**Background**

Builders of small assembly and test machines need a compact pneumatic slide table for short moves: pressing, clamping, placing and escapement work. They bolt tooling straight onto the moving table and set the end positions on site. We will build 3,000 a year of this one size.

**Goals**

- Stroke 10 mm. Each end position can be set inward by at least 4 mm from outside.
- At 5 bar, before friction: at least 100 N out and 75 N back.
- Payload 2 kg. Table speed 50 to 500 mm/s. Each stop absorbs 0.055 J.
- No play that can be felt at the table.
- Factory cost at most 95 euros.

**Constraints**

- At most 120 mm long when extended, 65 mm wide and 33 mm high, adjusters included. Mass at most 450 g.
- Filtered air at 1.5 to 7 bar, proof pressure 10.5 bar, -10 to 60 °C. Dust and packaging fibres are about.
- Tooling on top: four M4 threads, 28 mm along by 20 mm across, with a 4 mm H9 pin hole and a slot on the centre line, 28.5 mm apart.
- Tooling on the front: three M5 threads, one at the top centre and two 30 mm apart, 9 mm lower.
- Mounting: two M5 threads in the base, 32 mm apart. The same places must also take M4 bolts from above, with the table in place.
- Air: M5 fittings with 4 mm studs on one long side. Round 4 mm position switches, supplied by the customer, go on the other. The valve and speed controls stand outside.

We are a pneumatics maker with our own turning, milling, grinding, honing and assembly. Regular suppliers cover castings, forgings, extrusions, drawn sections, sheet metal, stampings, plastics, rubber, sintered parts, springs, heat treatment and plating.

**Design reasoning**

**What the short stroke has to carry**

The payload is a small load. With the table extended, 20 N at the centre of the tooling pattern lies about 12 mm ahead of the guide's centre: 0.23 N m. At the end plate's face it lies 42 mm ahead: 0.83 N m, and more by the tool's own reach. The stops decide the guide. At 7 bar the table stands against its end stop with the full thrust, and any offset between thrust and stop becomes a couple in the guide.

Stop energy also ties speed to payload. The moving parts weigh about 0.2 kg, so 2 kg may arrive at 220 mm/s (½ × 2.2 × 0.22² = 0.053 J). At 500 mm/s only 0.24 kg is allowed.

**Force under a 33 mm ceiling**

100 N at 5 bar needs 200 mm² of piston.

| Choice | Option | Result |
|---|---|---|
| Cylinder | one 16 mm bore | 100.5 N, but 4 mm taller than 12 mm bores: 34 mm, too high; it also fills the centre line where the mounting bolts go |
| | two 10 mm bores | 157 mm², 79 N: too weak |
| | **two 12 mm bores** | 226 mm², 113 N out; 170 mm² and 85 N back with 6 mm rods |
| Guide | balls in a cage | few pieces, but a cage creeps under repeated stops and recentres only at full travel, which a shortened stroke never reaches |
| | **recirculating balls** | more pieces, no cage to creep |
| End stops | bumpers in the cylinders alone | cannot be set from outside |
| | **screwed stoppers outside** | adjustable, but off the thrust line |

The bores lie 20 mm apart, 8 mm above the base. The 8 mm wall between them takes the mounting bolts and the guide's screws. The table is an inverted channel over a guide block. The rods push an end plate that hangs from the table's front. Overall height is 30 mm.

A body in steel would add about 160 g (32 cm³ × 5.1 g/cm³) and break the mass limit, so it is aluminium.

**A guide that survives an off-centre stop**

The front stopper stands 27 mm beside and 14 mm above the thrust line. At 7 bar that gives 158 N × 27 mm = 4.3 N m in yaw and 2.2 N m in pitch.

Two circuits of thirty 2.5 mm balls run in raceways 23 mm apart. Twelve balls in each circuit lie in the loaded row, which stays under the table at both ends of travel. The raceways are gothic arches of 1.3 mm radius, so each row takes load upward, downward and toward the block. I estimate 185 N on the end ball in a rated stop at 7 bar, and 2,800 MPa on the finished arc. The 420 steel at 55 HRC should bear about 4,000 MPa. These figures remain to be tested.

Grinding both pieces to a micron fit would put the cost target at risk. Each flank is held within 0.005 mm instead, and each pair is gauged and given balls that are 0.002 mm tight.

The block sits in a slot 1 mm deep with 0.03 mm of play. Its walls aim the travel and take yaw, so the two M3 screws do not have to hold direction by friction. Scrapers at both ends wipe fibres off the raceways.

**Rods that push without steering**

The guide and two bores cannot all be exactly parallel. Each rod therefore ends in a spool, which the end plate drops over through a stepped slot. The spool has 0.3 mm of radial play and 0.2 mm of end play, so the rod seals are not loaded sideways by the guide.

**Stopping 0.055 J**

Each M8 × 1 bolt carries a polyurethane tip, 6.4 mm across and 3 mm thick. If the tip gives 0.9 mm at 5 bar, it absorbs 0.055 J + 113 N × 0.9 mm = 0.157 J, which means a peak near 350 N. At 7 bar I allow 410 N.

The front tip meets a striker on the table's side; the rear tip meets the table itself. Each bolt screws in by 5 mm. Bumpers on the rods and in the end plate come in 0.5 mm beyond the stoppers.

The front bracket's screws reach only 4 mm into the body, because the bore lies behind them. A close seat 0.8 mm deep takes the blow. On the rear bracket, even one upper screw alone would see 410 × 21.5 / 11 = 800 N, against about 5,100 N proof load for an M4 of class 8.8.

**Air from one side**

Each M5 port leads to a 2.5 mm drilling that crosses the first bore into the second, so one fitting feeds both and no plug is needed. At 500 mm/s the air in it moves at 226 × 500 / 4.9 = 23 m/s. In use, neither piston seal crosses a drilling.

Circlips hold the bore closures. At proof pressure each sees at most 1.05 × 113 = 119 N. The bore mouths are 13 mm wide with a cone behind, so no seal drags over a circlip groove. The piston beside the switch grooves carries the only magnet. There are no cables in the product, and both hoses leave on the port side.

**Pieces, materials and processes at 3,000 a year**

| Pieces | Material | Process and what it asks |
|---|---|---|
| Body | 6061-T6 | extruded with its undercut switch grooves, about 200 m a year; sawn, milled, honed, anodised |
| Table, guide block | stainless 420 | milled soft, hardened, ground and lapped; reliefs at the arch roots for the wheel |
| End plate | 7075-T6 | milled from flat bar |
| Brackets, striker | 6061-T6 | milled |
| Return covers and guides, head caps | acetal | moulded; covers and caps have drafted cores |
| Scraper | stainless 304, NBR | stamped plate, lip vulcanised on |
| Rods, spools | stainless 303 | turned; rods also ground |
| Pistons, magnet retainers, rod covers | 6061-T6 | turned, anodised |
| Seal supports | brass C360 | turned, nickel plated |
| Stopper bolts | 11SMnPb30 | turned, socket broached |
| Tips, bumpers | TPU | moulded; slides free the barbs |
| Balls, seals, O-rings, magnet, circlips, pin, nuts, screws | – | bought |

**Building and opening it**

1. Drive the guide's pin into the body. Fit the head caps and their circlips, the pistons, then the rod covers, seal supports and circlips.
2. Screw on the spools and drop the end plate over them.
3. Build the guide in a jig: close its rear end, put the table over it, fill the balls from the front and close that end.
4. Lower the guide over its pin, screw it from below, then screw the plate to the table.
5. Add striker, brackets and stoppers; set the stroke; test for leaks.

A worn tip comes out with its bolt. To reach the pistons, the end plate and spools come off first.

**Check against the brief**

| Target | Verdict |
|---|---|
| Stroke 10 mm, 4 mm setting | met: 10 mm, 5 mm at each end |
| 100 N out, 75 N back | met: 113 N and 85 N before friction |
| 50 to 500 mm/s; start at 1.5 bar | to be tested; at 1.5 bar only 34 N out and 25 N back are available |
| 2 kg payload | to be tested; allowed only up to 220 mm/s. Missed at 500 mm/s: ½ × 2.2 × 0.5² = 0.275 J against 0.055 J. This stays open: the buyer must say whether both are needed at once; if so, the stops need shock absorbers |
| 0.055 J per stop | to be tested |
| No play | to be tested; balls are fitted 0.002 mm tight |
| 120 × 65 × 33 mm | met: 107.5 × 57.2 × 30 mm |
| 450 g | met: about 385 g |
| Proof pressure, temperature, dust | to be tested |
| Tooling, mounting and air threads | met: top M4 at 28 × 20 mm, pin hole and slot 28.5 mm apart; front M5 30 mm apart, 9 mm below the third; base M5 32 mm apart; ports 5.2 mm deep for 4 mm studs; M4 bolts from above go in with the table fully back |
| Switches | 4.4 mm grooves fit 4 mm switches; switching to be tested |
| 95 euros | not costed; extrusion, moulding and ball gauging serve it, but suppliers' prices and our own hours must be added up before release |

Weak spots and limits:

- The raceways depend on lapping to Ra 0.1.
- The front bracket's head overhangs its shallow seat, so the seat needs a test with repeated stops. First the pressure on its walls under 410 N has to be worked out; if they would yield, seat and bracket must change.
- Fittings with studs longer than 5.2 mm do not fit.
- The mounting bolts line up with the table's access holes only when the rear stopper is at full stroke.

design.py (build123d, millimetres) builds the pieces and their assembly, and ends with product, the parts list, where each made piece names the folder of its shop programs. Its other words: bodies: what moves as one, the first standing still; joins: how the copies of a body hold; joints: a tree, each at 0 in the pose drawn; flexible: thin and springy; stops: copies that meet at the end of a range; order: each copy with the way it comes from, and how far; show: about six seconds of the product at work; stands: false if it is held, hung or bolted down; mounted: what a wall, door or bench holds; carries: the load of its use; yearly: how many are made in a year; spec: the ratings, loads, sizes and flows of such a product; drives: what moves each axis; tools: tool points with their payload; tolerances: datums, sizes and fits that matter, by piece. Part 1 of 2:

FILE: design.py
"""Air slide table: twin 12 mm bores, 10 mm stroke, recirculating ball guide, rubber stoppers at both ends.

x runs from the end plate to the rear, y from the sensor side to the stopper side, z up from the base.
Prismatic pieces start at x = 0 and keep their height above the base; round pieces stand on z = 0.
"""
import math

from build123d import *


# ---- Screws, threads and edges
PITCH = {2: 0.4, 3: 0.5, 4: 0.7, 5: 0.8, 8: 1.0}  # coarse, but for M8 x 1
CLEAR = {2: 2.2, 3: 3.4, 4: 4.5}  # clearance holes
CAP_HEAD = {3: (5.5, 2.5), 4: (7, 3)}  # ISO 4762: head, key
M4_CBORE_D = 7.4
RUN_OUT = 1.6  # pitches of drilled hole under a tap
EDGE = 0.3  # broken edges and the mouths of holes
DRAFT = 1

# ---- Travel
STROKE = 10  # from stopper to stopper
POSE = 1  # the table stands this far out from the rear stopper
OVERRUN = 0.5  # from each stopper on to the bumper behind it

# ---- Body
BODY_X = 12
BODY_L, BODY_W = 66, 46
SIDE_H, SHOULDER_H, SHOULDER_Y = 15.8, 18.4, 19.5
LEDGE_H, CHANNEL_W = 17.5, 37  # the channel under the table, wide enough for the rear stopper to screw in over it
FLOOR_H = 16.5  # the guide block's seat, a slot in that channel: its walls aim the guide and take the stoppers' yaw
SEAT_PLAY = 0.03  # of guide block and front bracket between the walls of their seats
BODY_CORNER = 0.5
SENSOR_D, SENSOR_Y, SENSOR_Z = 4.4, -20.6, (6.2, 12.4)  # grooves for round 4 mm switches
SENSOR_MOUTH, SENSOR_LIP = 3.2, 0.5
BORE_D, BORE_Y, BORE_Z = 12, 10, 8
MOUTH_D, MOUTH_DEEP = 13, 5  # the ends of the bores are stepped, so that no seal touches a circlip groove on its way in
LEAD_ANGLE = 20  # the whole step is a cone, which starts wider than every seal and leads it into the bore
LEAD_SLOPE = math.tan(math.radians(LEAD_ANGLE))
CLIP_T, CLIP_GROOVE_D, CLIP_GROOVE_W, CLIP_EDGE = 1, 13.6, 1.1, 1.2  # the groove of DIN 472 13 x 1
CLIP_W, CLIP_WAIST, CLIP_GAP, CLIP_LUG, CLIP_HOLE_D = 2, 1.2, 3, 2.2, 1  # an inverted ring: closed to pass the mouth, it leaves 9 clear round the rod
CLIP_PLAY = 0.3  # end play of what lies between step and circlip; the air holds it against the circlip
PORT_X, PORT_DEEP, PASSAGE_D = (21, 54), 5.2, 2.5  # M5 x 0.8 ports for the 4 long studs of ISO 16030 fittings: retract, extend
MOUNT_CBORE_D, MOUNT_SEAT_H = 8, 12.2  # M5 from below, or M4 bolts from above
DOWEL_D, DOWEL_DEEP, DOWEL_SLOT = 4, 4, 5  # 4 H9 locating holes and slots
DOWEL_PILOT_D, DOWEL_PILOT_DEEP = 3.8, 4.6  # drilled on under the reamer
BASE_DOWEL_X, BASE_SLOT_X = 25, 40.5
GUIDE_CBORE_D, GUIDE_CBORE_DEEP = 6, 5
SEAT_DEEP, SEAT_LEAD = 0.8, 0.2  # the front bracket's seat: its walls take the blow, and the screws only clamp
FRONT_SCREW_Z, SIDE_THREAD = (3.8, 12.2), 5.1  # the side threads of body and table take 4 of screw: bore and raceway lie behind
REAR_SCREWS = [(0, 4), (0, 11.5), (19.5, 11.5)]  # y, z
REAR_THREADS, REAR_THREAD = [*REAR_SCREWS, (19.5, 4)], 7.6  # also for mounting by the end

# ---- Table
PLATE_T = 8
TABLE_L, TABLE_W = 67, 39
TOP_H, BAND_H, WEB_H, LEG_H = 30, 29.5, 24, 18.8
STRIP_Y = (5.8, 13.8)  # the two ground strips
TABLE_CORNER, CORNER_BLEND, END_EDGE = 1.7, 1.5, 0.2
WEB_R = 1  # in the corners of the channel
MARK_H, MARK_DEEP = 23.6, 0.3  # the fine groove along each side
WORK_X, WORK_Y = (8, 36), 10  # four M4 threads
TABLE_DOWEL_X, TABLE_SLOT_X = 8, 36.5
ACCESS_X, ACCESS_D = (18, 50), 9  # they pass the heads of the mounting bolts
MOUNT_X = [PLATE_T + POSE + x - BODY_X for x in ACCESS_X]  # in the body, right under them when the table is at the rear
PAD_HOLE_X, PAD_PITCH, PAD_L, PAD_DEEP, PAD_EDGE = 32, 8.5, 19, 0.8, 0.5  # the striker's seat, on both sides
PAD_X = PAD_HOLE_X + PAD_PITCH / 2
SCREW_H, PLATE_SCREW_Y = 24.5, 15
END_THREAD = 5.4  # for the plate screws

# ---- Ball guide
BALL_D, BALL_Y, BALL_Z = 2.5, 11.5, 21
RACE_GAP = 0.4  # between block and table
ARCH_R = 0.52 * BALL_D  # gothic arches, which touch each ball at four points, 45 degrees off the level
ARCH_SHIFT = (ARCH_R - BALL_D / 2) / math.sqrt(2)
# The end ball carries 88 N with the table on the front stopper at 7 bar, and 185 N in a stop of the rated energy:
# 2200 and 2800 MPa in these arches, where raceways of 55 HRC bear about 4000.
FLANK_PLACE = 0.005  # plus or minus, of each flank; the four of a piece are finished in one holding, parallel within 0.002
# That leaves the ball's size open by 0.01 each way. Block and table are gauged over balls, and each pair gets the gauge that is 0.002 tight.
RELIEF_W, RELIEF_DEEP = 0.6, 1.45  # room for the grinding wheel and for grease at the root of an arch
BLOCK_X, BLOCK_L, BLOCK_TOP = 17.2, 31, 23.5  # with its covers it lies between the end plate and the rear mounting bolt
BLOCK_W, TABLE_INNER_W = 2 * BALL_Y - RACE_GAP, 2 * BALL_Y + RACE_GAP
PATH_D, TURN_R, PATH_EASE = 2.8, 2.5, 0.2  # return holes and turns; their mouths and the raceways' ends are eased
TURN_Y, RETURN_Y = BALL_Y - TURN_R, BALL_Y - 2 * TURN_R
ROW_BALLS, ROW_INSET, TURN_STEP = 12, 1.45, 63  # each circuit: two rows, and three balls in each turn
BLOCK_SCREW_X = (3, 28)
BLOCK_PIN, PIN_ROOM_D = (16, 3), 2.5  # the pin sets the block along its seat, and lets it in one way round only
PIN_D, PIN_L, PIN_WALL, PIN_TAPER, PIN_SLOT, PIN_IN_BODY = 2, 10, 0.4, 0.45, 0.24, 4  # ISO 8752 2 x 10
COVER_SCREW_Y, COVER_SCREW_Z, COVER_THREAD = 3.3, 19.3, 3.5
COVER_T, COVER_W, COVER_Z, COVER_R = 4.8, BLOCK_W - 0.2, (17, 23.7), 0.5  # the covers leave room under them for the gate's vestige
COVER_BEVEL_W, COVER_BEVEL_H = 0.6, 1.5  # the lower corners keep off the walls of the block's seat
COVER_CORE_W, COVER_CORE_H, COVER_CORE_DEEP = 2, 4, 3.2
SCOOP_FROM, SCOOP_PLAY = 2.1, 0.25
GUIDE_R, GUIDE_H, GUIDE_PLAY = 1.7, 3.4, 0.1
GUIDE_FOOT_W, GUIDE_FOOT_T = 1.8, 1.2  # it carries a peg that is pressed into the cover, and whose other end pilots both in the block
PEG_D, PEG_Z, PEG_IN_COVER, PEG_IN_BLOCK, PEG_LEAD = 1.4, 18.3, 3.4, 1.5, 0.3
PEG_GRIP, PEG_PLAY, PEG_ROOM = 0.05, 0.1, 0.4  # tight in the cover, free in the block, and left at the floor of each hole
SCRAPER_T, LIP_T, LIP_NOTCH_W, LIP_NOTCH_H = 0.5, 0.9, 12, 22
LIP_TOP, LIP_GRIP = 23.8, 0.2  # the lips press on the raceways

# ---- End plate
PLATE_Z, PLATE_CORNER = (0.5, 29.7), 2.2
NOTCH_H, NOTCH_R, NOTCH_DEEP = 10.8, 3, 0.6
PLATE_CBORE_DEEP, PLATE_CBORE_EDGE = 4.3, 0.2
TOOL_THREADS = [(0, SCREW_H), (-15, 15.5), (15, 15.5)]  # M5
SOCKET_W, BUMPER_Z, BUMPER_CBORE_D = 11, 9.5, 6  # slots for the floating bushings, and the end bumper's hole
SOCKET_DEEP, FORK_W, BUMPER_CBORE_DEEP, BUMPER_HOLE_D = 4.6, 7, 6, 3.5  # their steps
HEAD_ROOM_D, HEAD_ROOM_DEEP = 5, 1  # pockets in its back take the heads of the cover screws when the end bumper is squeezed

# ---- Pistons, rods and closures
BUSH_D, BUSH_HEAD, BUSH_NECK_D, BUSH_FLANGE, BUSH_PLAY = 10, 4, 6.4, 1.5, 0.2
BUSH_CBORE_D, BUSH_CBORE_DEEP = 5.8, 3.1
BUSH_NECK_L = PLATE_T - SOCKET_DEEP + BUSH_PLAY
BUSH_L = BUSH_HEAD + BUSH_NECK_L + BUSH_FLANGE
BUSH_X = SOCKET_DEEP - BUSH_HEAD
ROD_D, ROD_L, ROD_FLATS, ROD_FLATS_L, ROD_THREAD = 6, 33.3, 5, 3, 9
STUB_L, STUB_NECK_L, STUB_RELIEF_D, STUB_RELIEF_L, ROD_LEAD = 10, 1.6, 3, 1.5, 0.3  # M4 end for the piston, 0.6 N m with thread lock; its neck centres the retainer
ROD_X = BUSH_X + BUSH_L
PISTON_D, PISTON_L, PISTON_THREAD = 11.9, 10, 9.2
SPIGOT_D, SPIGOT_L = 6.8, 3.2
SEAL_GROOVE_D, SEAL_GROOVE_W, SEAL_GROOVE_AT = 8, 2, 3  # measured from the magnet
PISTON_SEAL_D, PISTON_SEAL_W = 12.6, 1.5  # free; the bore squeezes it by 13%
RETAINER_T, RETAINER_HOLE_D = 2, 4.1
MAGNET_D, MAGNET_HOLE_D, MAGNET_T = 11, 7, 3
ROD_BUMPER_D, ROD_BUMPER_HOLE_D, ROD_BUMPER_T = 9.5, 5.8, 2
SHOULDER_X = ROD_X + ROD_L
PISTON_X = SHOULDER_X + RETAINER_T
PLUG_D, NOSE_D, ROD_BORE_D = 12.9, 11.9, 6.05  # what sits in the mouths and in the bores, and what the rod runs in
SUPPORT_T, SUPPORT_HOLE_D = 2, 6.2
SUPPORT_X = BODY_X + CLIP_EDGE + CLIP_T
ROD_COVER_X = SUPPORT_X + SUPPORT_T
ROD_COVER_FLANGE = BODY_X + MOUTH_DEEP + (MOUTH_D - PLUG_D) / 2 / LEAD_SLOPE - CLIP_PLAY - ROD_COVER_X
ROD_COVER_CONE = (PLUG_D - NOSE_D) / 2 / LEAD_SLOPE  # it matches the bore's lead-in, as the head cap's does
ROD_COVER_L = SHOULDER_X - ROD_BUMPER_T - (STROKE - POSE + OVERRUN) - ROD_COVER_X  # its nose takes up the spare bore
ROD_SEAL_D, ROD_SEAL_H, ROD_SEAL_ROOM, ROD_SEAL_GRIP = 9, 2.4, 2.8, 0.15
ORING_CORD, ORING_GROOVE_D, ORING_GROOVE_W = 1.5, 9.6, 2.1  # 9 x 1.5, squeezed by 20%
ROD_COVER_GROOVE_AT, CAP_GROOVE_AT, CAP_GROOVE_R = 5.5, 1.6, 0.5  # the rod covers seal behind the front bracket's threads
CAP_D, CAP_NOSE_D, CAP_NOSE_L, CAP_HOLLOW_D, CAP_FLOOR = 12.8, 11.8, 4.8, 6.4, 2
CAP_CONE = (CAP_D - CAP_NOSE_D) / 2 / LEAD_SLOPE
CAP_L = CAP_NOSE_L + MOUTH_DEEP + (MOUTH_D - CAP_NOSE_D) / 2 / LEAD_SLOPE - CLIP_PLAY - CLIP_EDGE - CLIP_T
CAP_X = BODY_X + BODY_L - CLIP_EDGE - CLIP_T - CAP_L
END_BUMPER_D, END_BUMPER_T = 6.5, BODY_X - PLATE_T - POSE - OVERRUN
BARB, BARB_L = 0.4, 1.8  # of the end bumper and the stopper tips

# ---- Stoppers
BRACKET_T, BRACKET_TOP, BRACKET_CORNER, BRACKET_R = 9.5, 29.3, 3, 2.5
FRONT_BOTTOM, REAR_BOTTOM = 0.4, 0.5  # a bracket that hangs on its screws stays above the mounting face
FRONT_HOLE_D = 4.3  # ISO 273 fine, for M4
FRONT_STOPPER, REAR_STOPPER = (27, 22), (15.5, 22)  # y, z of the bolts
FRONT_BRACKET_X, FRONT_HEAD_W, REAR_HEAD_W = 14.5, 13, 16
FRONT_FOOT_T, FRONT_HEAD_H, REAR_FOOT_Y, REAR_FOOT_H = 8, 17.4, -4.5, 16.3  # the brackets' feet
STRIKER_L, STRIKER_Y, STRIKER_TOP = 18.5, 31, 29
STRIKER_GRIP = 8  # under the sunk screw heads
STRIKER_BEVEL = 1.5  # its lower inner edge keeps off the body's shoulder
STRIKER_X = PLATE_T + PAD_X - STRIKER_L / 2
BOLT_D, BOLT_L, BOLT_CHAMFER, BOLT_KEY, BOLT_KEY_DEEP, BOLT_PILOT_DEEP = 8, 19.5, 0.7, 4, 3.5, 4.5  # M8 x 1; each screws in by 5 more and keeps its whole nut
TIP_D, TIP_OUT = 6.4, 3  # polyurethane of 90 Shore A: a stop of the rated energy at 5 bar squeezes it by 0.9, with 340 N
TIP_POCKET_D, TIP_POCKET_DEEP, TIP_GROOVE_D, TIP_WEB, TIP_PLAY = 3.5, 3.5, 4.5, 1.4, 0.1  # the tip's barb snaps into a groove in the bolt
TIP_ROOM_D, TIP_ROOM_DEEP = 8.5, 1.5  # a counterbore in each bracket lets the squeezed tip bulge clear of the thread
NUT_AF, NUT_T, NUT_TURN = 12, 4, (12, -10)  # JIS B 1181 small thin nut; how far each stands turned
FRONT_BOLT_X = STRIKER_X - (STROKE - POSE) - TIP_OUT - BOLT_L
REAR_BOLT_X = PLATE_T + TABLE_L + POSE + TIP_OUT + BOLT_L

SIDES = (-1, 1)
UP, DOWN, FRONT, REAR = (0, 0, 1), (0, 0, -1), (-1, 0, 0), (1, 0, 0)
ON_BASE = (Align.CENTER, Align.CENTER, Align.MIN)
SEAT_Y = BODY_W / 2 - SEAT_DEEP
SEAT_X = FRONT_BRACKET_X + BRACKET_T / 2 - BODY_X
PAD_Y = TABLE_W / 2 - PAD_DEEP
BLOCK_IN_BODY = BLOCK_X - BODY_X
BLOCK_MOUNT_X = MOUNT_X[0] - BLOCK_IN_BODY
BODY_PIN = (BLOCK_IN_BODY + BLOCK_PIN[0], BLOCK_PIN[1], FLOOR_H)
BLOCK_SEAT_W, BRACKET_SEAT_W = BLOCK_W + SEAT_PLAY, BRACKET_T + SEAT_PLAY


def facing(way, points):
    """Places on a face that looks that way."""
    return Locations(*[Plane(point, z_dir=way).location for point in points])


def both_halves(half):
    """A closed outline from its half on +y."""
    return [*half, *[(-y, z) for y, z in reversed(half)]]


def chamfered_hole(d, deep=None):
    CounterSinkHole(d / 2, d / 2 + EDGE, deep, 90)


def tapped_hole(d, deep):
    """A blind thread, with its drilled hole beneath."""
    chamfered_hole(d, deep)
    Hole((d - PITCH[d]) / 2, deep + RUN_OUT * PITCH[d])


def dowel_hole():
    chamfered_hole(DOWEL_D, DOWEL_DEEP)
    Hole(DOWEL_PILOT_D / 2, DOWEL_PILOT_DEEP)


def eased_mouth():
    """Where balls enter a raceway or a return hole."""
    Cone(0, PATH_D / 2 + PATH_EASE, PATH_D / 2 + PATH_EASE, align=(Align.CENTER, Align.CENTER, Align.MAX), mode=Mode.SUBTRACT)


def turned(profile):
    """The half section (radius, z) of a round piece."""
    with BuildSketch(Plane.XZ) as half:
        Polygon(*profile, align=None)
    return half.sketch


def raceways(way):
    """Both arches with their reliefs; they point outward (1) in the table and inward (-1) in the block."""
    with BuildSketch(Plane.YZ) as arches:
        for up, mode in ((-1, Mode.ADD), (1, Mode.INTERSECT)):
            with Locations((BALL_Y - way * ARCH_SHIFT, BALL_Z + up * ARCH_SHIFT)):
                Circle(ARCH_R, mode=mode)
        with Locations((BALL_Y, BALL_Z)):
            Rectangle(2 * RELIEF_DEEP, RELIEF_W)
        mirror(about=Plane.YZ)
    return arches.sketch


def body_section():
    """The extruded outline of the body, without its bores."""
    side, channel, seat = BODY_W / 2, CHANNEL_W / 2, BLOCK_SEAT_W / 2
    with BuildSketch() as section:
        Polygon(*both_halves([
            (side - BODY_CORNER, 0), (side, BODY_CORNER), (side, SIDE_H), (SHOULDER_Y, SHOULDER_H), (channel, SHOULDER_H), (channel, LEDGE_H), (seat, LEDGE_H), (seat, FLOOR_H)]), align=None)
        with Locations(*[(SENSOR_Y, z) for z in SENSOR_Z]):
            Circle(SENSOR_D / 2, mode=Mode.SUBTRACT)
            Rectangle(SENSOR_D, SENSOR_MOUTH, align=(Align.MAX, Align.CENTER), mode=Mode.SUBTRACT)
        fillet([v for v in section.vertices() if abs(v.X + side) < 0.01 and BODY_CORNER + 0.01 < v.Y < SIDE_H - 0.01], SENSOR_LIP)
    return section.sketch


def make_body():
    with BuildPart() as body:
        extrude(Plane.YZ * body_section(), BODY_L, dir=REAR)
        # bores, with a mouth, a lead-in and a circlip groove at each end
        for way, x in ((FRONT, 0), (REAR, BODY_L)):
            with facing(way, [(x, side * BORE_Y, BORE_Z) for side in SIDES]):
                chamfered_hole(MOUTH_D, MOUTH_DEEP)
                with Locations((0, 0, -MOUTH_DEEP)):
                    CounterSinkHole(BORE_D / 2, MOUTH_D / 2, BODY_L / 2, 2 * LEAD_ANGLE)
                with Locations((0, 0, -CLIP_EDGE - CLIP_GROOVE_W)):
                    Cylinder(CLIP_GROOVE_D / 2, CLIP_GROOVE_W, align=ON_BASE, mode=Mode.SUBTRACT)
        # each port's drilling runs through the first bore into the second
        with facing((0, 1, 0), [(x, BODY_W / 2, BORE_Z) for x in PORT_X]):
            tapped_hole(5, PORT_DEEP)
            Hole(PASSAGE_D / 2, BODY_W / 2 + BORE_Y)
        # seat and threads of the front bracket
        with Locations((SEAT_X, SEAT_Y, 0)):
            Box(BRACKET_SEAT_W, 2 * SEAT_DEEP, SHOULDER_H, align=(Align.CENTER, Align.MIN, Align.MIN), mode=Mode.SUBTRACT)
        with facing((0, 1, 0), [(SEAT_X, SEAT_Y, z) for z in FRONT_SCREW_Z]):
            tapped_hole(4, SIDE_THREAD)
        with facing(REAR, [(BODY_L, y, z) for y, z in REAR_THREADS]):
            tapped_hole(4, REAR_THREAD)
        # mounting and locating holes
        with facing(DOWN, [(x, 0, 0) for x in MOUNT_X]):
            chamfered_hole(5, FLOOR_H)
        with facing(UP, [(x, 0, FLOOR_H) for x in MOUNT_X]):
            Hole(MOUNT_CBORE_D / 2, FLOOR_H - MOUNT_SEAT_H)
        with facing(DOWN, [(BASE_DOWEL_X, 0, 0)]):
            dowel_hole()
        with BuildSketch(Plane((BASE_SLOT_X, 0, 0))):
            SlotOverall(DOWEL_SLOT, DOWEL_D)
        extrude(amount=DOWEL_DEEP, mode=Mode.SUBTRACT)
        # screws and pin of the guide block
        with facing(DOWN, [(BLOCK_IN_BODY + x, 0, 0) for x in BLOCK_SCREW_X]):
            CounterBoreHole(CLEAR[3] / 2, GUIDE_CBORE_D / 2, GUIDE_CBORE_DEEP, SHOULDER_H)
        with facing(UP, [BODY_PIN]):
            chamfered_hole(PIN_D, PIN_IN_BODY)
    return body.part


def table_outline():
    """The outside of the table, without its channel and side grooves."""
    side, rise = TABLE_W / 2, TOP_H - BAND_H
    inner, outer = STRIP_Y
    with BuildSketch() as outline:
        Polygon(*both_halves([
            (side, LEG_H), (side, BAND_H - TABLE_CORNER), (side - TABLE_CORNER, BAND_H), (outer + rise, BAND_H), (outer, TOP_H), (inner, TOP_H), (inner - rise, BAND_H)]), align=None)
        fillet([v for v in outline.vertices() if abs(abs(v.X) + TABLE_CORNER - side) < 0.01], CORNER_BLEND)
    return Plane.YZ * outline.sketch


def make_table():
    side = TABLE_W / 2
    with BuildPart() as table:
        extrude(table_outline(), TABLE_L, dir=REAR)
        chamfer(table.faces().filter_by(Axis.X).edges(), END_EDGE)
        # the channel, and a fine groove along each side
        with BuildSketch(Plane.YZ):
            with Locations((0, LEG_H)):
                RectangleRounded(TABLE_INNER_W, 2 * (WEB_H - LEG_H), WEB_R)
            with Locations(*[(s * side, MARK_H) for s in SIDES]):
                RegularPolygon(MARK_DEEP, 4)
        extrude(amount=TABLE_L, mode=Mode.SUBTRACT)
        extrude(raceways(1), TABLE_L, dir=REAR, mode=Mode.SUBTRACT)
        with facing(FRONT, [(0, s * BALL_Y, BALL_Z) for s in SIDES]):
            eased_mouth()
        # the top: threads and locating holes for the work, and the way to the mounting bolts
        with facing(UP, [(x, s * WORK_Y, TOP_H) for x in WORK_X for s in SIDES]):
            chamfered_hole(4, TOP_H - WEB_H + WEB_R)
        with facing(UP, [(x, 0, BAND_H) for x in ACCESS_X]):
            chamfered_hole(ACCESS_D, BAND_H - LEG_H)
        with facing(UP, [(TABLE_DOWEL_X, 0, BAND_H)]):
            dowel_hole()
        with BuildSketch(Plane((TABLE_SLOT_X, 0, BAND_H))):
            SlotOverall(DOWEL_SLOT, DOWEL_D)
        extrude(amount=-DOWEL_DEEP, mode=Mode.SUBTRACT)
        chamfer(table.edges(Select.LAST).group_by(Axis.Z)[-1], END_EDGE)
        # a pad for the striker on each side, with bevelled ends
        for s in SIDES:
            with BuildSketch(Plane((PAD_X, 0, LEG_H))):
                half = [(PAD_L / 2, s * PAD_Y), (PAD_L / 2, s * (side - PAD_EDGE)), (PAD_L / 2 + PAD_EDGE, s * side)]
                Polygon(*both_halves(half)[::s], align=None)
            extrude(amount=TOP_H - LEG_H, mode=Mode.SUBTRACT)
            with facing((0, s, 0), [(PAD_X + k * PAD_PITCH / 2, s * PAD_Y, SCREW_H) for k in SIDES]):
                tapped_hole(4, SIDE_THREAD)
        with facing(FRONT, [(0, s * PLATE_SCREW_Y, SCREW_H) for s in SIDES]):
            tapped_hole(4, END_THREAD)
    return table.part


def plate_section():
    side, (bottom, top) = TABLE_W / 2, PLATE_Z
    with BuildSketch() as section:
        Polygon(*both_halves([(side, bottom), (side, top - PLATE_CORNER), (side - PLATE_CORNER, top)]), align=None)
        with Locations(*[(s * (side + NOTCH_R - NOTCH_DEEP), NOTCH_H) for s in SIDES]):
            Circle(NOTCH_R, mode=Mode.SUBTRACT)
    return Plane.YZ * section.sketch


def make_end_plate():
    with BuildPart() as plate:
        extrude(plate_section(), PLATE_T, dir=REAR)
        chamfer(plate.faces().filter_by(Axis.X).edges(), EDGE)
        # stepped slots, open at the bottom, drop over the floating bushings
        for wide, deep in ((SOCKET_W, SOCKET_DEEP), (FORK_W, PLATE_T)):
            with BuildSketch(Plane.YZ):
                with Locations(*[(s * BORE_Y, 0) for s in SIDES]):
                    SlotCenterToCenter(2 * BORE_Z, wide, rotation=90)
            extrude(amount=deep, mode=Mode.SUBTRACT)
        with facing(FRONT, [(0, s * PLATE_SCREW_Y, SCREW_H) for s in SIDES]):
            CounterBoreHole(CLEAR[4] / 2, M4_CBORE_D / 2, PLATE_CBORE_DEEP)
            CounterSinkHole(M4_CBORE_D / 2, M4_CBORE_D / 2 + PLATE_CBORE_EDGE, PLATE_CBORE_DEEP, 90)
        with facing(FRONT, [(0, y, z) for y, z in TOOL_THREADS]):
            chamfered_hole(5)
        with facing(FRONT, [(0, 0, BUMPER_Z)]):
            chamfered_hole(BUMPER_CBORE_D, BUMPER_CBORE_DEEP)
            Hole(BUMPER_HOLE_D / 2)
        with facing(REAR, [(PLATE_T, s * COVER_SCREW_Y, COVER_SCREW_Z) for s in SIDES]):
            Hole(HEAD_ROOM_D / 2, HEAD_ROOM_DEEP)
    return plate.part


def make_guide_block():
    with BuildPart() as block:
        with Locations((0, 0, FLOOR_H)):
            Box(BLOCK_L, BLOCK_W, BLOCK_TOP - FLOOR_H, align=(Align.MIN, Align.CENTER, Align.MIN))
        chamfer(block.edges().filter_by(Axis.X), EDGE)
        extrude(raceways(-1), BLOCK_L, dir=REAR, mode=Mode.SUBTRACT)
        with facing(FRONT, [(0, s * RETURN_Y, BALL_Z) for s in SIDES]):
            Hole(PATH_D / 2)
        for way, x in ((FRONT, 0), (REAR, BLOCK_L)):
            with facing(way, [(x, s * y, BALL_Z) for y in (RETURN_Y, BALL_Y) for s in SIDES]):
                eased_mouth()
            with facing(way, [(x, s * COVER_SCREW_Y, COVER_SCREW_Z) for s in SIDES]):
                tapped_hole(2, COVER_THREAD)
            with facing(way, [(x, s * TURN_Y, PEG_Z) for s in SIDES]):
                chamfered_hole(PEG_D + PEG_PLAY, PEG_IN_BLOCK + PEG_ROOM)
        with facing(DOWN, [(x, 0, FLOOR_H) for x in BLOCK_SCREW_X]):
            chamfered_hole(3)
        with facing(DOWN, [(*BLOCK_PIN, FLOOR_H)]):
            chamfered_hole(PIN_ROOM_D)
        with facing(UP, [(BLOCK_MOUNT_X, 0, BLOCK_TOP)]):
            chamfered_hole(MOUNT_CBORE_D)
    return block.part


def cover_corners(top):
    side, low = COVER_W / 2, COVER_Z[0]
    return both_halves([(side - COVER_BEVEL_W, low), (side, low + COVER_BEVEL_H), (side, top)])


def cover_outline(top):
    """What covers the end of the guide block."""
    with BuildSketch() as outline:
        Polygon(*cover_corners(top), align=None)
        fillet(outline.vertices(), COVER_R)
    return outline.sketch


def cover_section(play, top):
    """That outline with a round tongue in each of the table's raceways, `play` short of their flanks."""
    with BuildSketch() as section:
        add(cover_outline(top))
        with Locations((0, BALL_Z)):
            SlotCenterToCenter(2 * BALL_Y, BALL_D - 2 * play)
        fillet([v for v in section.vertices() if abs(abs(v.X) - COVER_W / 2) < 0.01 and abs(v.Y - BALL_Z) < BALL_D / 2 - play + 0.01], COVER_R / 2)
    return section.sketch


def make_return_cover():
    """x = 0 lies on the guide block's end."""
    low, high = COVER_Z
    with BuildPart() as cover:
        extrude(Plane.YZ.offset(COVER_T) * cover_section(SCOOP_PLAY, high), -COVER_T, taper=DRAFT)
        # the tongues begin as scoops, which lift the balls out of the table's raceways
        with Locations(*[(0, s * (COVER_W + TURN_R) / 2, BALL_Z) for s in SIDES]):
            Box(2 * SCOOP_FROM, TURN_R, 2 * (high - low), mode=Mode.SUBTRACT)
        for s in SIDES:
            with BuildSketch(Plane.XZ.offset(-s * TURN_Y)):
                with Locations((0, BALL_Z)):
                    SlotOverall(2 * TURN_R + PATH_D, PATH_D)
                    Rectangle(2 * (GUIDE_R + GUIDE_PLAY), GUIDE_H + 2 * GUIDE_PLAY)
                split(bisect_by=Plane.YZ)
            revolve(axis=Axis((0, s * TURN_Y, 0), UP), mode=Mode.SUBTRACT)
        with BuildSketch(Plane.YZ):
            with Locations((0, (low + high) / 2)):
                SlotOverall(COVER_CORE_H, COVER_CORE_W, rotation=90)
        extrude(amount=COVER_CORE_DEEP, taper=DRAFT, mode=Mode.SUBTRACT)
        # under each turn a notch for the return guide's foot, and the hole for its peg
        with BuildSketch(Plane.XY.offset(low)):
            with Locations(*[(0, s * TURN_Y) for s in SIDES]):
                RectangleRounded(2 * (GUIDE_FOOT_T + GUIDE_PLAY), GUIDE_FOOT_W + 2 * GUIDE_PLAY, COVER_R / 2)
        extrude(amount=BALL_Z - low, mode=Mode.SUBTRACT)
        with facing(FRONT, [(0, s * TURN_Y, PEG_Z) for s in SIDES]):
            Hole((PEG_D - PEG_GRIP) / 2, PEG_IN_COVER + PEG_ROOM)
        with facing(REAR, [(COVER_T, s * COVER_SCREW_Y, COVER_SCREW_Z) for s in SIDES]):
            Hole(CLEAR[2] / 2)
    return cover.part


def make_return_guide():
    """The inside of a turn: half a grooved roller, flat on x = 0, on a foot with a peg each way."""
    drop = BALL_Z - PEG_Z
    with BuildPart() as guide:
        with BuildSketch(Plane.YZ):
            Rectangle(GUIDE_R, GUIDE_H, align=(Align.MAX, Align.CENTER))
            with Locations((-TURN_R, 0)):
                Circle(PATH_D / 2, mode=Mode.SUBTRACT)
        revolve(axis=Axis.Z, revolution_arc=180)
        with BuildSketch(Plane.YZ):
            with Locations((0, -drop)):
                Circle(GUIDE_FOOT_W / 2)
                Rectangle(GUIDE_FOOT_W, drop - GUIDE_H / 2, align=(Align.CENTER, Align.MIN))
        extrude(amount=GUIDE_FOOT_T)
        with BuildSketch(Plane.YZ.offset(-PEG_IN_BLOCK)):
            with Locations((0, -drop)):
                Circle(PEG_D / 2)
        extrude(amount=PEG_IN_BLOCK + PEG_IN_COVER)
        ends = guide.faces().filter_by(Axis.X).sort_by(Axis.X)
        chamfer(ends[0].edges() + ends[-1].edges(), PEG_LEAD)
    return guide.part


def make_scraper_plate():
    with BuildPart() as plate:
        with BuildSketch(Plane.YZ):
            add(cover_outline(COVER_Z[1]))
            with Locations(*[(s * COVER_SCREW_Y, COVER_SCREW_Z) for s in SIDES]):
                Circle(CLEAR[2] / 2, mode=Mode.SUBTRACT)
        extrude(amount=SCRAPER_T)
    return plate.part


def make_scraper_lip():
    """Vulcanised on the scraper plate's outer face, clear of the screw heads; its tongues wipe the raceways."""
    with BuildPart() as lip:
        with BuildSketch(Plane.YZ.offset(SCRAPER_T)):
            add(cover_section(-LIP_GRIP, LIP_TOP))
            with Locations((0, COVER_Z[0])):
                RectangleRounded(LIP_NOTCH_W, 2 * (LIP_NOTCH_H - COVER_Z[0]), COVER_R, mode=Mode.SUBTRACT)
        extrude(amount=LIP_T)
    return lip.part


def make_rod():
    """z = 0 is the end that takes the floating bushing."""
    r, stub, relief, end = ROD_D / 2, 4 / 2, ROD_L + STUB_NECK_L, ROD_L + STUB_L
    with BuildPart() as rod:
        revolve(turned([
            (0, 0), (r - ROD_LEAD, 0), (r, 2 * ROD_LEAD), (r, ROD_L), (stub, ROD_L), (stub, relief), (STUB_RELIEF_D / 2, relief), (STUB_RELIEF_D / 2, relief + STUB_RELIEF_L),
            (stub, relief + STUB_RELIEF_L), (stub, end - PITCH[4]), (stub - PITCH[4], end), (0, end)]), Axis.Z)
        with facing(DOWN, [(0, 0, 0)]):
            tapped_hole(3, ROD_THREAD)
        with Locations(*[(s * (ROD_FLATS + ROD_D) / 2, 0, 0) for s in SIDES]):
            Box(ROD_D, ROD_D, ROD_FLATS_L, align=ON_BASE, mode=Mode.SUBTRACT)
    return rod.part


def make_piston():
    """z = 0 is the end of the magnet's spigot."""
    r, spigot, groove, end = PISTON_D / 2, SPIGOT_D / 2, SPIGOT_L + SEAL_GROOVE_AT, SPIGOT_L + PISTON_L
    with BuildPart() as piston:
        revolve(turned([
            (0, 0), (spigot - EDGE, 0), (spigot, EDGE), (spigot, SPIGOT_L), (r - EDGE, SPIGOT_L), (r, SPIGOT_L + EDGE), (r, groove), (SEAL_GROOVE_D / 2, groove),
            (SEAL_GROOVE_D / 2, groove + SEAL_GROOVE_W), (r, groove + SEAL_GROOVE_W), (r, end - EDGE), (r - EDGE, end), (0, end)]), Axis.Z)
        with facing(DOWN, [(0, 0, 0)]):
            tapped_hole(4, PISTON_THREAD)
    return piston.part


def ring(d, hole_d, thick, edge):
    """A plain ring on z = 0, its outer edges broken."""
    with BuildPart() as washer:
        Cylinder(d / 2, thick, align=ON_BASE)
        chamfer(washer.edges().filter_by(GeomType.CIRCLE), edge)
        Hole(hole_d / 2)
    return washer.part


def make_magnet_retainer():
    return ring(PISTON_D, RETAINER_HOLE_D, RETAINER_T, EDGE)


def make_seal_support():
    return ring(PLUG_D, SUPPORT_HOLE_D, SUPPORT_T, EDGE)


def make_rod_bumper():
    return ring(ROD_BUMPER_D, ROD_BUMPER_HOLE_D, ROD_BUMPER_T, EDGE)


def o_ring_groove(r, at):
    return [(r, at), (ORING_GROOVE_D / 2, at), (ORING_GROOVE_D / 2, at + ORING_GROOVE_W), (r, at + ORING_GROOVE_W)]


def make_rod_cover():
    """z = 0 is the outer end, with the rod seal's pocket."""
    r, nose = PLUG_D / 2, NOSE_D / 2
    with BuildPart() as cover:
        revolve(turned([
            (0, 0), (r - EDGE, 0), (r, EDGE), (r, ROD_COVER_FLANGE), (nose, ROD_COVER_FLANGE + ROD_COVER_CONE), *o_ring_groove(nose, ROD_COVER_GROOVE_AT),
            (nose, ROD_COVER_L - EDGE), (nose - EDGE, ROD_COVER_L), (0, ROD_COVER_L)]), Axis.Z)
        with facing(DOWN, [(0, 0, 0)]):
            chamfered_hole(ROD_SEAL_D, ROD_SEAL_ROOM)
        with facing(UP, [(0, 0, ROD_COVER_L)]):
            chamfered_hole(ROD_BORE_D)
    return cover.part


def make_head_cap():
    """z = 0 faces the piston; it is cored from the rear."""
    r, nose = CAP_D / 2, CAP_NOSE_D / 2
    with BuildPart() as cap:
        revolve(turned([(0, 0), (nose - EDGE / 2, 0), (nose, EDGE), *o_ring_groove(nose, CAP_GROOVE_AT), (nose, CAP_NOSE_L), (r, CAP_NOSE_L + CAP_CONE), (r, CAP_L), (0, CAP_L)]), Axis.Z)
        fillet(cap.edges().filter_by(GeomType.CIRCLE).group_by(SortBy.RADIUS)[0], CAP_GROOVE_R)
        with BuildSketch(Plane.XY.offset(CAP_L)):
            Circle(CAP_HOLLOW_D / 2)
        extrude(amount=CAP_FLOOR - CAP_L, taper=DRAFT, mode=Mode.SUBTRACT)
        fillet(cap.edges().filter_by(GeomType.CIRCLE).filter_by(lambda e: abs(e.arc_center.Z - CAP_FLOOR) < 0.01), CAP_FLOOR / 2)
    return cap.part


def make_floating_bushing():
    """A spool: z = 0 is the head that shows in the end plate."""
    r, neck, flange = BUSH_D / 2, BUSH_NECK_D / 2, BUSH_HEAD + BUSH_NECK_L
    with BuildPart() as bushing:
        revolve(turned([(0, 0), (r - EDGE, 0), (r, EDGE), (r, BUSH_HEAD), (neck, BUSH_HEAD), (neck, flange), (r, flange), (r, BUSH_L - EDGE), (r - EDGE, BUSH_L), (0, BUSH_L)]), Axis.Z)
        with facing(DOWN, [(0, 0, 0)]):
            CounterBoreHole(CLEAR[3] / 2, BUSH_CBORE_D / 2, BUSH_CBORE_DEEP)
    return bushing.part


def snap_bumper(d, thick, hole_d, web):
    """The head stands on z = 0; under it the stem passes a web."""
    stem, end = hole_d / 2, -web - BARB_L
    with BuildPart() as bumper:
        revolve(turned([(0, end), (stem - BARB, end), (stem + BARB, -web - EDGE), (stem + BARB, -web), (stem, -web), (stem, 0), (d / 2, 0), (d / 2, thick), (0, thick)]), Axis.Z)
        fillet(bumper.faces().sort_by(Axis.Z)[-1].edges(), 2 * EDGE)
    return bumper.part


def make_end_bumper():
    return snap_bumper(END_BUMPER_D, END_BUMPER_T, BUMPER_HOLE_D, PLATE_T - BUMPER_CBORE_DEEP)


def bracket_head(y, wide):
    """The chamfered top of a bracket, from its outer side to its inner."""
    outer, inner, eaves = y + wide / 2, y - wide / 2, BRACKET_TOP - BRACKET_CORNER
    return [(outer, eaves), (outer - BRACKET_CORNER, BRACKET_TOP), (inner + BRACKET_CORNER, BRACKET_TOP), (inner, eaves)]


def front_bracket_outline():
    """Corners (y, z, radius); the head leans in over the body's shoulder."""
    foot, outer, inner = SEAT_Y + FRONT_FOOT_T, FRONT_STOPPER[0] + FRONT_HEAD_W / 2, FRONT_STOPPER[0] - FRONT_HEAD_W / 2
    return [(SEAT_Y, FRONT_BOTTOM, 0), (foot, FRONT_BOTTOM, 0), (foot, FRONT_HEAD_H, BRACKET_R), (outer, FRONT_HEAD_H + outer - foot, 0),
            *[(y, z, 0) for y, z in bracket_head(FRONT_STOPPER[0], FRONT_HEAD_W)], (inner, FRONT_HEAD_H + SEAT_Y - inner, 0), (SEAT_Y, FRONT_HEAD_H, BRACKET_R)]


def rear_bracket_outline():
    """Corners (y, z, radius); the foot reaches to the wall between the bores."""
    outer, inner = REAR_STOPPER[0] + REAR_HEAD_W / 2, REAR_STOPPER[0] - REAR_HEAD_W / 2
    return [(REAR_FOOT_Y, REAR_BOTTOM, 0), (outer, REAR_BOTTOM, 0), *[(y, z, 0) for y, z in bracket_head(REAR_STOPPER[0], REAR_HEAD_W)],
            (inner, REAR_FOOT_H, BRACKET_R), (REAR_FOOT_Y, REAR_FOOT_H, 0)]


def bracket_section(corners):
    with BuildSketch() as section:
        Polygon(*[(y, z) for y, z, _ in corners], align=None)
        for y, z, radius in corners:
            if radius:
                fillet(section.vertices().sort_by_distance((y, z, 0))[0], radius)
    return Plane.YZ * section.sketch


def make_front_bracket():
    with BuildPart() as bracket:
        extrude(bracket_section(front_bracket_outline()), BRACKET_T, dir=REAR)
        chamfer(bracket.faces().filter_by(Axis.X).edges(), SEAT_LEAD)
        with facing(FRONT, [(0, *FRONT_STOPPER)]):
            chamfered_hole(BOLT_D)
        with facing(REAR, [(BRACKET_T, *FRONT_STOPPER)]):
            Hole(TIP_ROOM_D / 2, TIP_ROOM_DEEP)
        with facing((0, 1, 0), [(BRACKET_T / 2, SEAT_Y + FRONT_FOOT_T, z) for z in FRONT_SCREW_Z]):
            Hole(FRONT_HOLE_D / 2)
    return bracket.part


def make_rear_bracket():
    with BuildPart() as bracket:
        extrude(bracket_section(rear_bracket_outline()), BRACKET_T, dir=REAR)
        with facing(REAR, [(BRACKET_T, *REAR_STOPPER)]):
            chamfered_hole(BOLT_D)
        with facing(FRONT, [(0, *REAR_STOPPER)]):
            Hole(TIP_ROOM_D / 2, TIP_ROOM_DEEP)
        with facing(REAR, [(BRACKET_T, y, z) for y, z in REAR_SCREWS]):
            chamfered_hole(CLEAR[4])
    return bracket.part


def make_striker():
    with BuildPart() as striker:
        with Locations((0, PAD_Y, LEG_H)):
            Box(STRIKER_L, STRIKER_Y - PAD_Y, STRIKER_TOP - LEG_H, align=Align.MIN)
        chamfer(striker.faces().sort_by(Axis.Y)[0].edges(), EDGE)
        with BuildSketch(Plane.YZ):
            with Locations((PAD_Y, LEG_H)):
                RegularPolygon(STRIKER_BEVEL, 4)
        extrude(amount=STRIKER_L, mode=Mode.SUBTRACT)
        with facing((0, 1, 0), [((STRIKER_L + s * PAD_PITCH) / 2, STRIKER_Y, SCREW_H) for s in SIDES]):
            CounterBoreHole(CLEAR[4] / 2, M4_CBORE_D / 2, STRIKER_Y - PAD_Y - STRIKER_GRIP)
    return striker.part


def make_stopper_bolt():
    """M8 x 1 all along; z = 0 is the end with the hexagon socket."""
    with BuildPart() as bolt:
        Cylinder(BOLT_D / 2, BOLT_L, align=ON_BASE)
        chamfer(bolt.edges().filter_by(GeomType.CIRCLE), BOLT_CHAMFER)
        with facing(DOWN, [(0, 0, 0)]):
            Hole(BOLT_KEY / 2, BOLT_PILOT_DEEP)
        with BuildSketch():
            RegularPolygon(BOLT_KEY / 2, 6, major_radius=False)
        extrude(amount=BOLT_KEY_DEEP, mode=Mode.SUBTRACT)
        with facing(UP, [(0, 0, BOLT_L)]):
            Hole(TIP_POCKET_D / 2, TIP_POCKET_DEEP)
        with Locations((0, 0, BOLT_L - TIP_POCKET_DEEP)):
            Cylinder(TIP_GROOVE_D / 2, TIP_POCKET_DEEP - TIP_WEB, align=ON_BASE, mode=Mode.SUBTRACT)
    return bolt.part


def make_stopper_tip():
    return snap_bumper(TIP_D, TIP_OUT, TIP_POCKET_D, TIP_WEB + TIP_PLAY)


# ---- Bought parts
def cap_screw(d, length):
    """ISO 4762."""
    head, key = CAP_HEAD[d]
    with BuildPart() as screw:
        Cylinder(head / 2, d, align=ON_BASE)
        chamfer(screw.faces().sort_by(Axis.Z)[-1].edges(), 0.1 * d)
        Cylinder(d / 2, length, align=(Align.CENTER, Align.CENTER, Align.MAX))
        chamfer(screw.faces().sort_by(Axis.Z)[0].edges(), 0.12 * d)
        with BuildSketch(Plane.XY.offset(d)):
            RegularPolygon(key / 2, 6, major_radius=False)
        extrude(amount=-0.55 * d, mode=Mode.SUBTRACT)
    return screw.part


def make_plate_screw():
    return cap_screw(4, 8)


def make_side_screw():
    return cap_screw(4, 12)


def make_rear_screw():
    return cap_screw(4, 16)


def make_bushing_screw():
    return cap_screw(3, 14)


def make_guide_screw():
    return cap_screw(3, 16)


def make_cover_screw():
    """ISO 7045 M2 x 8; its low head keeps clear of the end plate and of the rear mounting bolt."""
    d, length, head, high, cross = 2, 8, 4, 1.6, (2, 0.5)
    with BuildPart() as screw:
        Cylinder(head / 2, high, align=ON_BASE)
        fillet(screw.faces().sort_by(Axis.Z)[-1].edges(), high / 2)
        Cylinder(d / 2, length, align=(Align.CENTER, Align.CENTER, Align.MAX))
        chamfer(screw.faces().sort_by(Axis.Z)[0].edges(), 0.12 * d)
        with BuildSketch(Plane.XY.offset(high)):
            Rectangle(*cross)
            Rectangle(*cross, rotation=90)
        extrude(amount=-0.6 * high, mode=Mode.SUBTRACT)
    return screw.part


def make_lock_nut():
    flat, corner = NUT_AF / 2, NUT_AF / math.sqrt(3)
    bevel = (corner - flat) * math.tan(math.radians(30))
    with BuildPart() as nut:
        with BuildSketch():
            RegularPolygon(flat, 6, major_radius=False, rotation=30)
        extrude(amount=NUT_T)
        revolve(turned([(0, 0), (flat - 0.1, 0), (corner + 0.1, bevel), (corner + 0.1, NUT_T - bevel), (flat - 0.1, NUT_T), (0, NUT_T)]), Axis.Z, mode=Mode.INTERSECT)
        Hole(BOLT_D / 2)
    return nut.part


def make_ball():
    with BuildPart() as ball:
        Sphere(BALL_D / 2)
    return ball.part


def make_o_ring():
    """Stretched onto its groove, midway between floor and bore; the cord has its free size."""
    with BuildPart() as o_ring:
        Torus((ORING_GROOVE_D + BORE_D) / 4, ORING_CORD / 2)
    return o_ring.part


def make_magnet():
    return ring(MAGNET_D, MAGNET_HOLE_D, MAGNET_T, 0.2)


def make_piston_seal():
    """A flat ring with a round nose, about z = 0, at its free size."""
    root, nose = SEAL_GROOVE_D / 2, (PISTON_SEAL_D - PISTON_SEAL_W) / 2
    with BuildPart() as seal:
        with BuildSketch(Plane.XZ):
            with Locations((root, 0)):
                Rectangle(nose - root, PISTON_SEAL_W, align=(Align.MIN, Align.CENTER))
            with Locations((nose, 0)):
                Circle(PISTON_SEAL_W / 2)
        revolve(axis=Axis.Z)
    return seal.part


def make_rod_seal():
    """A U-seal: the heel lies on z = 0 and the lips, at their free size, open toward the pressure."""
    inner, outer, high, grip = ROD_D / 2, ROD_SEAL_D / 2, ROD_SEAL_H, ROD_SEAL_GRIP
    middle, lip = (inner + outer) / 2, 0.5
    with BuildPart() as seal:
        revolve(turned([(inner + 0.05, 0), (outer, 0), (outer, high / 2), (outer + grip, high), (outer + grip - lip, high), (middle, high / 2),
                        (inner - grip + lip, high), (inner - grip, high), (inner + 0.05, high / 2)]), Axis.Z)
    return seal.part


def make_circlip():
    """An inverted bore ring as it lies in its groove, the gap at -y: round inside, with its back and both lugs on the groove's floor."""
    outer, inner, shift = CLIP_GROOVE_D / 2, CLIP_GROOVE_D / 2 - CLIP_W, (CLIP_W - CLIP_WAIST) / 2
    middle, across = (outer + inner) / 2, (CLIP_GAP + CLIP_LUG) / 2
    with BuildPart() as clip:
        with BuildSketch():
            Circle(outer)
            Rectangle(CLIP_GAP + 2 * CLIP_LUG, outer, align=(Align.CENTER, Align.MAX), mode=Mode.INTERSECT)
            with Locations((0, shift)):
                Circle(outer - shift)
            Circle(inner, mode=Mode.SUBTRACT)
            Rectangle(CLIP_GAP, 2 * outer, align=(Align.CENTER, Align.MAX), mode=Mode.SUBTRACT)
            with Locations(*[(s * across, -math.sqrt(middle ** 2 - across ** 2)) for s in SIDES]):
                Circle(CLIP_HOLE_D / 2, mode=Mode.SUBTRACT)
        extrude(amount=CLIP_T)
    return clip.part


def make_spring_pin():
    with BuildPart() as pin:
        Cylinder(PIN_D / 2, PIN_L, align=ON_BASE)
        chamfer(pin.edges().filter_by(GeomType.CIRCLE), PIN_TAPER, PIN_WALL / 2)
        Hole(PIN_D / 2 - PIN_WALL)
        Box(PIN_SLOT, PIN_D, PIN_L, align=(Align.CENTER, Align.MAX, Align.MIN), mode=Mode.SUBTRACT)
    return pin.part


# ---- Places
def rearward(x, y, z, turn=0):
    """A round piece with its z axis toward the rear."""
    return Location((x, y, z), (0, 90, turn))


def forward(x, y, z, turn=0):
    return Location((x, y, z), (0, -90, turn))


def outward(x, y, z):
    """A screw that is driven from the stopper side."""
    return Location((x, y, z), (-90, 0, 0))


def in_bores(x, place=rearward):
    return [place(x, s * BORE_Y, BORE_Z) for s in SIDES]

BLOCK_ENDS = [Location((BLOCK_X, 0, 0), (0, 0, 180)), Location((BLOCK_X + BLOCK_L, 0, 0))]  # front, rear
ROW_X = [BLOCK_X + ROW_INSET + k * (BLOCK_L - 2 * ROW_INSET) / (ROW_BALLS - 1) for k in range(ROW_BALLS)]
TURN_BALLS = [end * Location((0, s * TURN_Y, BALL_Z), (0, 0, k * TURN_STEP)) * Pos(TURN_R, 0, 0) for end in BLOCK_ENDS for s in SIDES for k in (0, -1, 1)]
ROW_PLACES = [Pos(x, s * y, BALL_Z) for y in (RETURN_Y, BALL_Y) for s in SIDES for x in ROW_X]

if __name__ == "__main__":
    ball, cover, guide, scraper, lip = make_ball(), make_return_cover(), make_return_guide(), make_scraper_plate(), make_scraper_lip()
    rod, piston, retainer, rod_bumper, bushing = make_rod(), make_piston(), make_magnet_retainer(), make_rod_bumper(), make_floating_bushing()
    rod_cover, support, cap, o_ring, circlip = make_rod_cover(), make_seal_support(), make_head_cap(), make_o_ring(), make_circlip()
    piston_seal, rod_seal, bolt, tip, nut, pin = make_piston_seal(), make_rod_seal(), make_stopper_bolt(), make_stopper_tip(), make_lock_nut(), make_spring_pin()
    plate_screw, side_screw, rear_screw = make_plate_screw(), make_side_screw(), make_rear_screw()
    bushing_screw, guide_screw, cover_screw = make_bushing_screw(), make_guide_screw(), make_cover_screw()
    stoppers = [rearward(FRONT_BOLT_X, *FRONT_STOPPER), forward(REAR_BOLT_X, *REAR_STOPPER)]
    body_end = BODY_X + BODY_L
    assembly = Compound(children=[
        Pos(BODY_X, 0, 0) * make_body(),  # Body-1
        Pos(PLATE_T, 0, 0) * make_table(),  # Table-1
        Pos(0, 0, 0) * make_end_plate(),  # End plate-1
        *[forward(PLATE_CBORE_DEEP, s * PLATE_SCREW_Y, SCREW_H) * plate_screw for s in SIDES],  # Plate screw with thread lock
        rearward(PLATE_T, 0, BUMPER_Z) * make_end_bumper(),  # End bumper-1
        Pos(BLOCK_X, 0, 0) * make_guide_block(),  # Guide block-1
        *[Location((BLOCK_X + x, 0, GUIDE_CBORE_DEEP), (180, 0, 0)) * guide_screw for x in BLOCK_SCREW_X],  # Guide screw with thread lock
        Pos(BODY_X, 0, -PIN_IN_BODY) * Pos(BODY_PIN) * pin,  # Spring pin-1
        *[end * cover for end in BLOCK_ENDS],  # Return cover
        *[end * Pos(0, s * TURN_Y, BALL_Z) * guide for end in BLOCK_ENDS for s in SIDES],  # Return guide
        *[end * Pos(COVER_T, 0, 0) * scraper for end in BLOCK_ENDS],  # Scraper plate
        *[end * Pos(COVER_T, 0, 0) * lip for end in BLOCK_ENDS],  # Scraper lip
        *[end * rearward(COVER_T + SCRAPER_T, s * COVER_SCREW_Y, COVER_SCREW_Z) * cover_screw for end in BLOCK_ENDS for s in SIDES],  # Cover screw with thread lock
        *[place * ball for place in TURN_BALLS + ROW_PLACES],  # Ball
        *[place * rod for place in in_bores(ROD_X)],  # Piston rod
        *[place * rod_bumper for place in in_bores(SHOULDER_X - ROD_BUMPER_T)],  # Rod bumper
        *[place * retainer for place in in_bores(SHOULDER_X)],  # Magnet retainer
        *[place * piston for place in in_bores(PISTON_X)],  # Piston
        rearward(PISTON_X + SPIGOT_L - MAGNET_T, -BORE_Y, BORE_Z) * make_magnet(),  # Magnet-1
        *[place * piston_seal for place in in_bores(PISTON_X + SPIGOT_L + SEAL_GROOVE_AT + SEAL_GROOVE_W / 2)],  # Piston seal
        *[place * bushing for place in in_bores(BUSH_X)],  # Floating bushing
        *[place * bushing_screw for place in in_bores(BUSH_X + BUSH_CBORE_DEEP, forward)],  # Bushing screw with thread lock
        *[place * rod_cover for place in in_bores(ROD_COVER_X)],  # Rod cover
        *[place * rod_seal for place in in_bores(ROD_COVER_X)],  # Rod seal
        *[place * support for place in in_bores(SUPPORT_X)],  # Seal support
        *[place * cap for place in in_bores(CAP_X)],  # Head cap
        *[place * o_ring for x in (ROD_COVER_X + ROD_COVER_GROOVE_AT, CAP_X + CAP_GROOVE_AT) for place in in_bores(x + ORING_GROOVE_W / 2)],  # O-ring
        *[place * circlip for x in (SUPPORT_X - CLIP_T, CAP_X + CAP_L) for place in in_bores(x)],  # Circlip
        Pos(STRIKER_X, 0, 0) * make_striker(),  # Striker-1
        *[outward(PLATE_T + PAD_X + s * PAD_PITCH / 2, PAD_Y + STRIKER_GRIP, SCREW_H) * side_screw for s in SIDES],  # Side screw with thread lock
        Pos(FRONT_BRACKET_X, 0, 0) * make_front_bracket(),  # Front bracket-1
        *[outward(BODY_X + SEAT_X, SEAT_Y + FRONT_FOOT_T, z) * side_screw for z in FRONT_SCREW_Z],  # Side screw with thread lock
        Pos(body_end, 0, 0) * make_rear_bracket(),  # Rear bracket-1
        *[rearward(body_end + BRACKET_T, y, z) * rear_screw for y, z in REAR_SCREWS],  # Rear screw with thread lock
        *[place * bolt for place in stoppers],  # Stopper bolt
        *[place * Pos(0, 0, BOLT_L) * tip for place in stoppers],  # Stopper tip
        forward(FRONT_BRACKET_X, *FRONT_STOPPER, NUT_TURN[0]) * nut,  # Lock nut-1
        rearward(body_end + BRACKET_T, *REAR_STOPPER, NUT_TURN[1]) * nut,  # Lock nut-2
    ])


def copies(piece, *numbers):
    return [f"{piece}-{n}" for n in numbers]


def pair(*pieces):
    return [copy for piece in pieces for copy in copies(piece, 1, 2)]


def put(names, way=None, travel=0):
    return {"put": names, "from": list(way), "travel": travel} if way else {"put": names}


def thread(d, start, end, male=False):
    return {"male": male, "d": d, "pitch": PITCH[d], "from": list(start), "to": list(end)}


def closing(end, way, inward):
    """One end of the guide block. The cover lies open side up, takes the balls of its turns in grease and the return guides, and goes on by their pegs."""
    n = 2 * end
    return [
        {"group": f"return {end}", "steps": [
            put([f"Return cover-{end}"]), *[put([f"Ball-{k + 1}"], inward, 8) for k in range(3 * n - 6, 3 * n)], put(copies("Return guide", n - 1, n), inward, 8)]},
        put([f"@return {end}"], way, 15),
        {"group": f"scraper {end}", "steps": [put([f"Scraper plate-{end}"]), put([f"Scraper lip-{end}"], way, 5)]},  # they leave the mould as one
        put([f"@scraper {end}"], way, 10),
        put(copies("Cover screw with thread lock", n - 1, n), way, 15),
    ]


def guide_steps():
    """A jig holds the table over the block. Raceways and return holes are then closed tubes, and are filled from the front, the hindmost ball first."""
    rows = [put([f"Ball-{len(TURN_BALLS) + k + 1}"], FRONT, 45) for k in reversed(range(len(ROW_PLACES)))]
    return [put(["Guide block-1"]), *closing(2, REAR, FRONT), put(["Table-1"], REAR, 50), *rows, *closing(1, FRONT, REAR)]


def cylinder(n):
    """All that goes into one bore."""
    return [
        {"group": f"head cap {n}", "steps": [put([f"Head cap-{n}"]), put([f"O-ring-{n + 2}"], FRONT, 6)]},
        put([f"@head cap {n}"], REAR, 15),
        put([f"Circlip-{n + 2}"], REAR, 8),
        {"group": f"piston {n}", "steps": [
            put([f"Piston-{n}"]), put([f"Piston seal-{n}"], REAR, 8), *([put(["Magnet-1"], FRONT, 6)] if n == 1 else []),
            put([f"Magnet retainer-{n}"], FRONT, 5), put([f"Piston rod-{n}"], FRONT, 12), put([f"Rod bumper-{n}"], FRONT, 38)]},
        put([f"@piston {n}"], FRONT, 50),
        {"group": f"rod cover {n}", "steps": [put([f"Rod cover-{n}"]), put([f"O-ring-{n}"], REAR, 12), put([f"Rod seal-{n}"], FRONT, 6)]},
        put([f"@rod cover {n}"], FRONT, 28),
        put([f"Seal support-{n}"], FRONT, 12),
        put([f"Circlip-{n}"], FRONT, 10),
    ]


def limits(at, d, size, **more):
    return {"at": list(at), "d": d, "size": size, **more}


def placed(at, within, **more):
    return {"at": list(at), "place": within, **more}


def flanks(way, x):
    """Both raceways of a piece, where the balls touch them."""
    reach = BALL_D / 2 / math.sqrt(2)
    return [{"at": [x, s * (BALL_Y + way * reach), BALL_Z - reach], "position": 2 * FLANK_PLACE, "ra": 0.1} for s in SIDES]


def drawing(datums, *features):
    return {"general": "ISO 2768-mK", "datums": [list(point) for point in datums], "features": list(features)}


TURNED, MOULDED, SEATED = [-0.02, 0.02], [-0.08, 0.08], 0.013  # limits of the cylinder's fits, and of each face that the seats' play lies between
RATED_BAR, PEAK_BAR, PROOF_BAR = 5, 7, 10.5
PISTON_AREA = 2 * math.pi * BORE_D ** 2 / 4  # 226 mm2 out, 113 N at 5 bar; the rods leave 170 mm2 in, 85 N
PAYLOAD_KG, TOP_SPEED = 2, 500
# The rubber stoppers limit speed and payload together: with the table's own 0.2 kg, 2 kg may meet them at 220 mm/s, and 0.24 kg at 500.
IMPACT_J, IMPACT_N = 0.055, 410  # the rated energy of a stop, and its force at 7 bar
NICKEL, ANODISED = "nickel plated steel", "anodised aluminium"

# There are no electrics. Air at 0.15 to 0.7 MPa comes from a 5/2 valve outside: the rear port extends the table, the front port
# retracts it. The magnet in the piston next to the grooves works the two switches that a user may clamp there.
product = {
    "name": "Air slide table, twin 12 mm bores, 10 mm stroke",
    "yearly": 3000,
    "pieces": {
        "Body": {"folder": "body", "material": "aluminium 6061-T6", "finish": ANODISED},
        "Table": {"folder": "table", "material": "stainless steel 420", "finish": "grey blasted stainless steel"},
        "End plate": {"folder": "end_plate", "material": "aluminium 7075-T6", "finish": ANODISED},
        "Guide block": {"folder": "guide_block", "material": "stainless steel 420", "finish": "stainless steel"},
        "Return cover": {"folder": "return_cover", "material": "acetal (POM)", "finish": "black plastic"},
        "Return guide": {"folder": "return_guide", "material": "acetal (POM)", "finish": "black plastic"},
        "Scraper plate": {"folder": "scraper_plate", "material": "stainless steel 304", "finish": "stainless steel"},
        "Scraper lip": {"folder": "scraper_lip", "material": "rubber NBR", "finish": "black rubber"},
        "Piston rod": {"folder": "piston_rod", "material": "stainless steel 303", "finish": "stainless steel",
                       "threads": [thread(4, (0, 0, ROD_L + STUB_NECK_L + STUB_RELIEF_L), (0, 0, ROD_L + STUB_L), male=True)]},
        "Piston": {"folder": "piston", "material": "aluminium 6061-T6", "finish": ANODISED, "threads": [thread(4, (0, 0, 0), (0, 0, PISTON_THREAD))]},
        "Magnet retainer": {"folder": "magnet_retainer", "material": "aluminium 6061-T6", "finish": ANODISED},
        "Rod bumper": {"folder": "rod_bumper", "material": "TPU", "finish": "#d9a441 plastic"},
        "End bumper": {"folder": "end_bumper", "material": "TPU", "finish": "#d9a441 plastic"},
        "Rod cover": {"folder": "rod_cover", "material": "aluminium 6061-T6", "finish": ANODISED},
        "Seal support": {"folder": "seal_support", "material": "brass C360", "finish": "nickel"},
        "Head cap": {"folder": "head_cap", "material": "acetal (POM)", "finish": "light grey plastic"},
        "Floating bushing": {"folder": "floating_bushing", "material": "stainless steel 303", "finish": "stainless steel"},
        "Front bracket": {"folder": "front_bracket", "material": "aluminium 6061-T6", "finish": ANODISED,
                          "threads": [thread(BOLT_D, (0, *FRONT_STOPPER), (BRACKET_T - TIP_ROOM_DEEP, *FRONT_STOPPER))]},
        "Rear bracket": {"folder": "rear_bracket", "material": "aluminium 6061-T6", "finish": ANODISED,
                         "threads": [thread(BOLT_D, (TIP_ROOM_DEEP, *REAR_STOPPER), (BRACKET_T, *REAR_STOPPER))]},
        "Striker": {"folder": "striker", "material": "aluminium 6061-T6", "finish": ANODISED},
